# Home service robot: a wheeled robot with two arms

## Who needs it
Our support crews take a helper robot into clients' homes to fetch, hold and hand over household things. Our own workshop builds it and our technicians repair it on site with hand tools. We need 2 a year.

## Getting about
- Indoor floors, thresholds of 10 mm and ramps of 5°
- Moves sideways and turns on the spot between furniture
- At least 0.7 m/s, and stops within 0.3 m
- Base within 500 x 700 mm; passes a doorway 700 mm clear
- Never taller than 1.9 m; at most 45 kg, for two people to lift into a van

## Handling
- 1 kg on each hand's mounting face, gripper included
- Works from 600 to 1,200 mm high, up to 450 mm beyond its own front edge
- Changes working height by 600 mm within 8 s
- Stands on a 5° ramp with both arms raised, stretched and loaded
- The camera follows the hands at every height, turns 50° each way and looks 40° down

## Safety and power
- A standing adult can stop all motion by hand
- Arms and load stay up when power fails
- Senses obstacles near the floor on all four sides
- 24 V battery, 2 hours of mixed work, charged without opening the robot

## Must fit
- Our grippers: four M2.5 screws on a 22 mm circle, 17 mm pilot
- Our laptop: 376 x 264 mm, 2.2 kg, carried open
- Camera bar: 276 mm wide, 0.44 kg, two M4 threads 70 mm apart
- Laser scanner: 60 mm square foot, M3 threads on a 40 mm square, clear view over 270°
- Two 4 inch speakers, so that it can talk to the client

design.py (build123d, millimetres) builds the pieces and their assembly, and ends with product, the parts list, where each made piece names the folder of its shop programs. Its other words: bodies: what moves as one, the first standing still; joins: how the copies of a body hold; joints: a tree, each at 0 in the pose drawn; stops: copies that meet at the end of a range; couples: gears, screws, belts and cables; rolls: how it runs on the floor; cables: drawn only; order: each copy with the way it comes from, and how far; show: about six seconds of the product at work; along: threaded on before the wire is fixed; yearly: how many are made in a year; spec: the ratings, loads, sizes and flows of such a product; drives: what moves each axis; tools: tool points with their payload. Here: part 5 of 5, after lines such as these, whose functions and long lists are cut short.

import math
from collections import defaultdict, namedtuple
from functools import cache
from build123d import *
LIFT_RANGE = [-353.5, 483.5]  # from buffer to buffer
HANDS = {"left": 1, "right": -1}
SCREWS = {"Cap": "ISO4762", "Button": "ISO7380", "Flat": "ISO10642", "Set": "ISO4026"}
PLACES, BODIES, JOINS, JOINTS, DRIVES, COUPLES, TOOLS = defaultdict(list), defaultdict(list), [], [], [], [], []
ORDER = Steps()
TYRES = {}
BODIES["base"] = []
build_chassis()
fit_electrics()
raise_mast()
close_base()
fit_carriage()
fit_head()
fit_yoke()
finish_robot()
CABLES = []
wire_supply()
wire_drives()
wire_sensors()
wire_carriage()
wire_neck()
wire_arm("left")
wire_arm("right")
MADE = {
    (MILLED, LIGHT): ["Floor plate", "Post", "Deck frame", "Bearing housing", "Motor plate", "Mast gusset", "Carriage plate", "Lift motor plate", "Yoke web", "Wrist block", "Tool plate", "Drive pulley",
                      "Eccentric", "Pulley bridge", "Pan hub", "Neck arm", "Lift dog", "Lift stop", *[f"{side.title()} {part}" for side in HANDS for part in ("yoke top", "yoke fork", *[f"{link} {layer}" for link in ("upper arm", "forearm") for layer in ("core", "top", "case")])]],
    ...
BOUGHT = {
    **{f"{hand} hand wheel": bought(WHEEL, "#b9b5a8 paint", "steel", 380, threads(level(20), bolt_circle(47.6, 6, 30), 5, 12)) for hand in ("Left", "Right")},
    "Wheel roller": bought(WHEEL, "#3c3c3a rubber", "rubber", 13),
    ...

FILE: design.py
FASTENERS = {name: {"bought": f"{SCREWS[name.split()[0]]} {name.split()[2]}", "finish": "blackened steel"} for name in PLACES if " screw " in name}


def both_arms(shoulder, elbow, yaw):
    return {f"{side} {axis}": value for side in HANDS for axis, value in (("shoulder", shoulder), ("elbow", elbow), ("wrist yaw", yaw))}


def both_hands(roll, pitch):
    return {f"{side} wrist {axis}": value for side in HANDS for axis, value in (("roll", roll), ("pitch", pitch))}


product = {
    "name": "Home service robot with two SCARA arms",
    "yearly": 2,
    "pieces": {**{name: {"folder": name.lower().replace(" ", "_"), "material": material, "finish": finish} for (material, finish), names in MADE.items() for name in names}, **BOUGHT, **FASTENERS},
    "bodies": dict(BODIES),
    "joins": JOINS,
    "joints": JOINTS,
    "stops": [{"joint": "lift", "at": end, "between": [f"Lift dog-{side}", f"Lift buffer-{2 * k + side}"]} for k, end in enumerate(LIFT_RANGE) for side in (1, 2)],
    "couples": COUPLES,
    # The wheel drivers ramp at 2 m/s2 with the arms folded. Once the lift is above its place as drawn, or a hand is more than 300 ahead of the front
    # wheels, the controller holds the base to 0.4 m/s and 1 m/s2: raised, stretched and loaded, it would rear at 1.8 m/s2, or if blocked at 0.65 m/s.
    # The lift has its peak only for the first 0.1 s of a move, to free the worm. Then its driver trips at 2.5 A upward and 1 A downward: 188 N is 59 over
    # the loaded carriage, and it takes 79 at the stretched hands to lift the rear wheels. The controller also stops the lift and backs it off when the tilt
    # sensor reads 1.5 degrees more than at the start of the move; the feet bear at 7, and without them the robot would balance at 10.
    "drives": DRIVES,
    "tools": TOOLS,
    "rolls": {"along": [0, -1, 0], "wheels": [[name, *rollers] for name, rollers in TYRES.items()]},

    # Supply rails
    #   24 V 50 A: battery (40 A, 80 A for 10 s), 50 A main fuse, 70 A main switch, 100 A contactor, drive fuse block. The loads take 21 A rated, and 66 A
    #     if all stall at once. Plus (red) and minus (black) are single cores of 6 mm2.
    #   24 V 3 x 20 A: drive fuse block, then a flat twin of 2.5 mm2 to each motor driver, which takes 17 A at most.
    #   24 V 25 A: drive fuse block, loom terminal, loom (2.5 mm2, chain cable for bends of 7.5 diameters), bus hub. All twelve servos at stall take 25 A.
    #     Arms beyond the shoulder, 8.4 A at stall: 10 A fuse in the hub, then a ribbon 0.6 x 8 with 10 A plugs from tap to tap, of one section all along:
    #     each of its two layers has one pole of 1 mm2 and one wire of the RS-485 pair.
    #     Each servo, 2.6 A at most: a 3 A fuse and a flat lead 1.5 x 6 (0.5 mm2). No current passes through one servo to the next.
    #     The fuses in the taps reset themselves; the only ones to change are in the hub's back.
    #   24 V 10 A: drive fuse block, brake chopper. It holds the drive rail to 29.3 V, under the servos' 30, with the contactor open or shut, and takes
    #     180 W; the base gives 75 W and 16 J in a stop from full speed.
    #   Charging, 28.7 V 5 A (4.1 V a cell, below the chopper's setting): socket in the rear panel, charge fuse, the battery's side of the main fuse.
    #   12 V 5 A: branch fuse ahead of the contactor, sensor converter; then controller board and, through it, the drivers' logic; USB hub, amplifier, scanner and, by the loom, the camera.
    #   5 V 1 A: the controller board's converter, for its bus driver, the tilt sensor and the eight rangers; the processor module regulates its own. The laptop has its own battery.
    # Drives and inputs
    #   Wheel motors (2.8 A rated, limited to 8.5 A) and their encoders: drivers 1 and 2, one six-core lead each.
    #   Lift motor (2.5 A, 4.5 A to start) and its encoder: driver 3, by six cores of the loom and the 6-pole socket under the hub. Its worm holds the load, so it has no brake output.
    #   Drivers: one five-core chain from the board: the serial pair of its second hardware port, ground, 12 V for their logic, and the stop line.
    #   Servos: RS-485 at 1 Mbaud from its first, by the loom, the hub and the taps.
    #   Stop buttons: in series with the contactor's coil and the board's coil transistor, by a lead in the mast's back slot. Either cuts all drives.
    #     The same contacts feed the drivers' stop line. Their logic stays alive, so they brake the wheels on their ramp into the chopper, in 0.19 m from
    #     full speed, and then hold the motors shorted.
    #   Limit switches: each to a board input of its own, by two cores in the mast's front slot; each bars its own direction. Tilt sensor: SPI, one lead to the board.
    #   Rangers: one lead each to the board's eight analogue inputs.
    #   Scanner, camera, amplifier (and its two speakers) and controller board: USB hub; the hub's upstream lead goes to the laptop.
    "cables": CABLES,
    "order": list(ORDER),
    "show": [
        {"move": {"roll": 300, "neck pan": 35, "lift": -250}, "seconds": 1.5},
        {"move": {"neck pan": -25, "neck tilt": 25, **both_arms(-10, 80, -60), **both_hands(0, -45)}, "seconds": 1.5},
        {"move": {"neck pan": 0, **both_arms(-30, 90, -75), **both_hands(100, -10)}, "seconds": 1},
        {"move": {"lift": 300, "neck tilt": -10}, "seconds": 1.5},
        {"move": {"roll": 0, "lift": 0, "neck tilt": 0, **both_arms(0, 0, 0), **both_hands(0, 0)}, "seconds": 1.5},
    ],
    "spec": {"grams": 37400, "volts": 24},
}
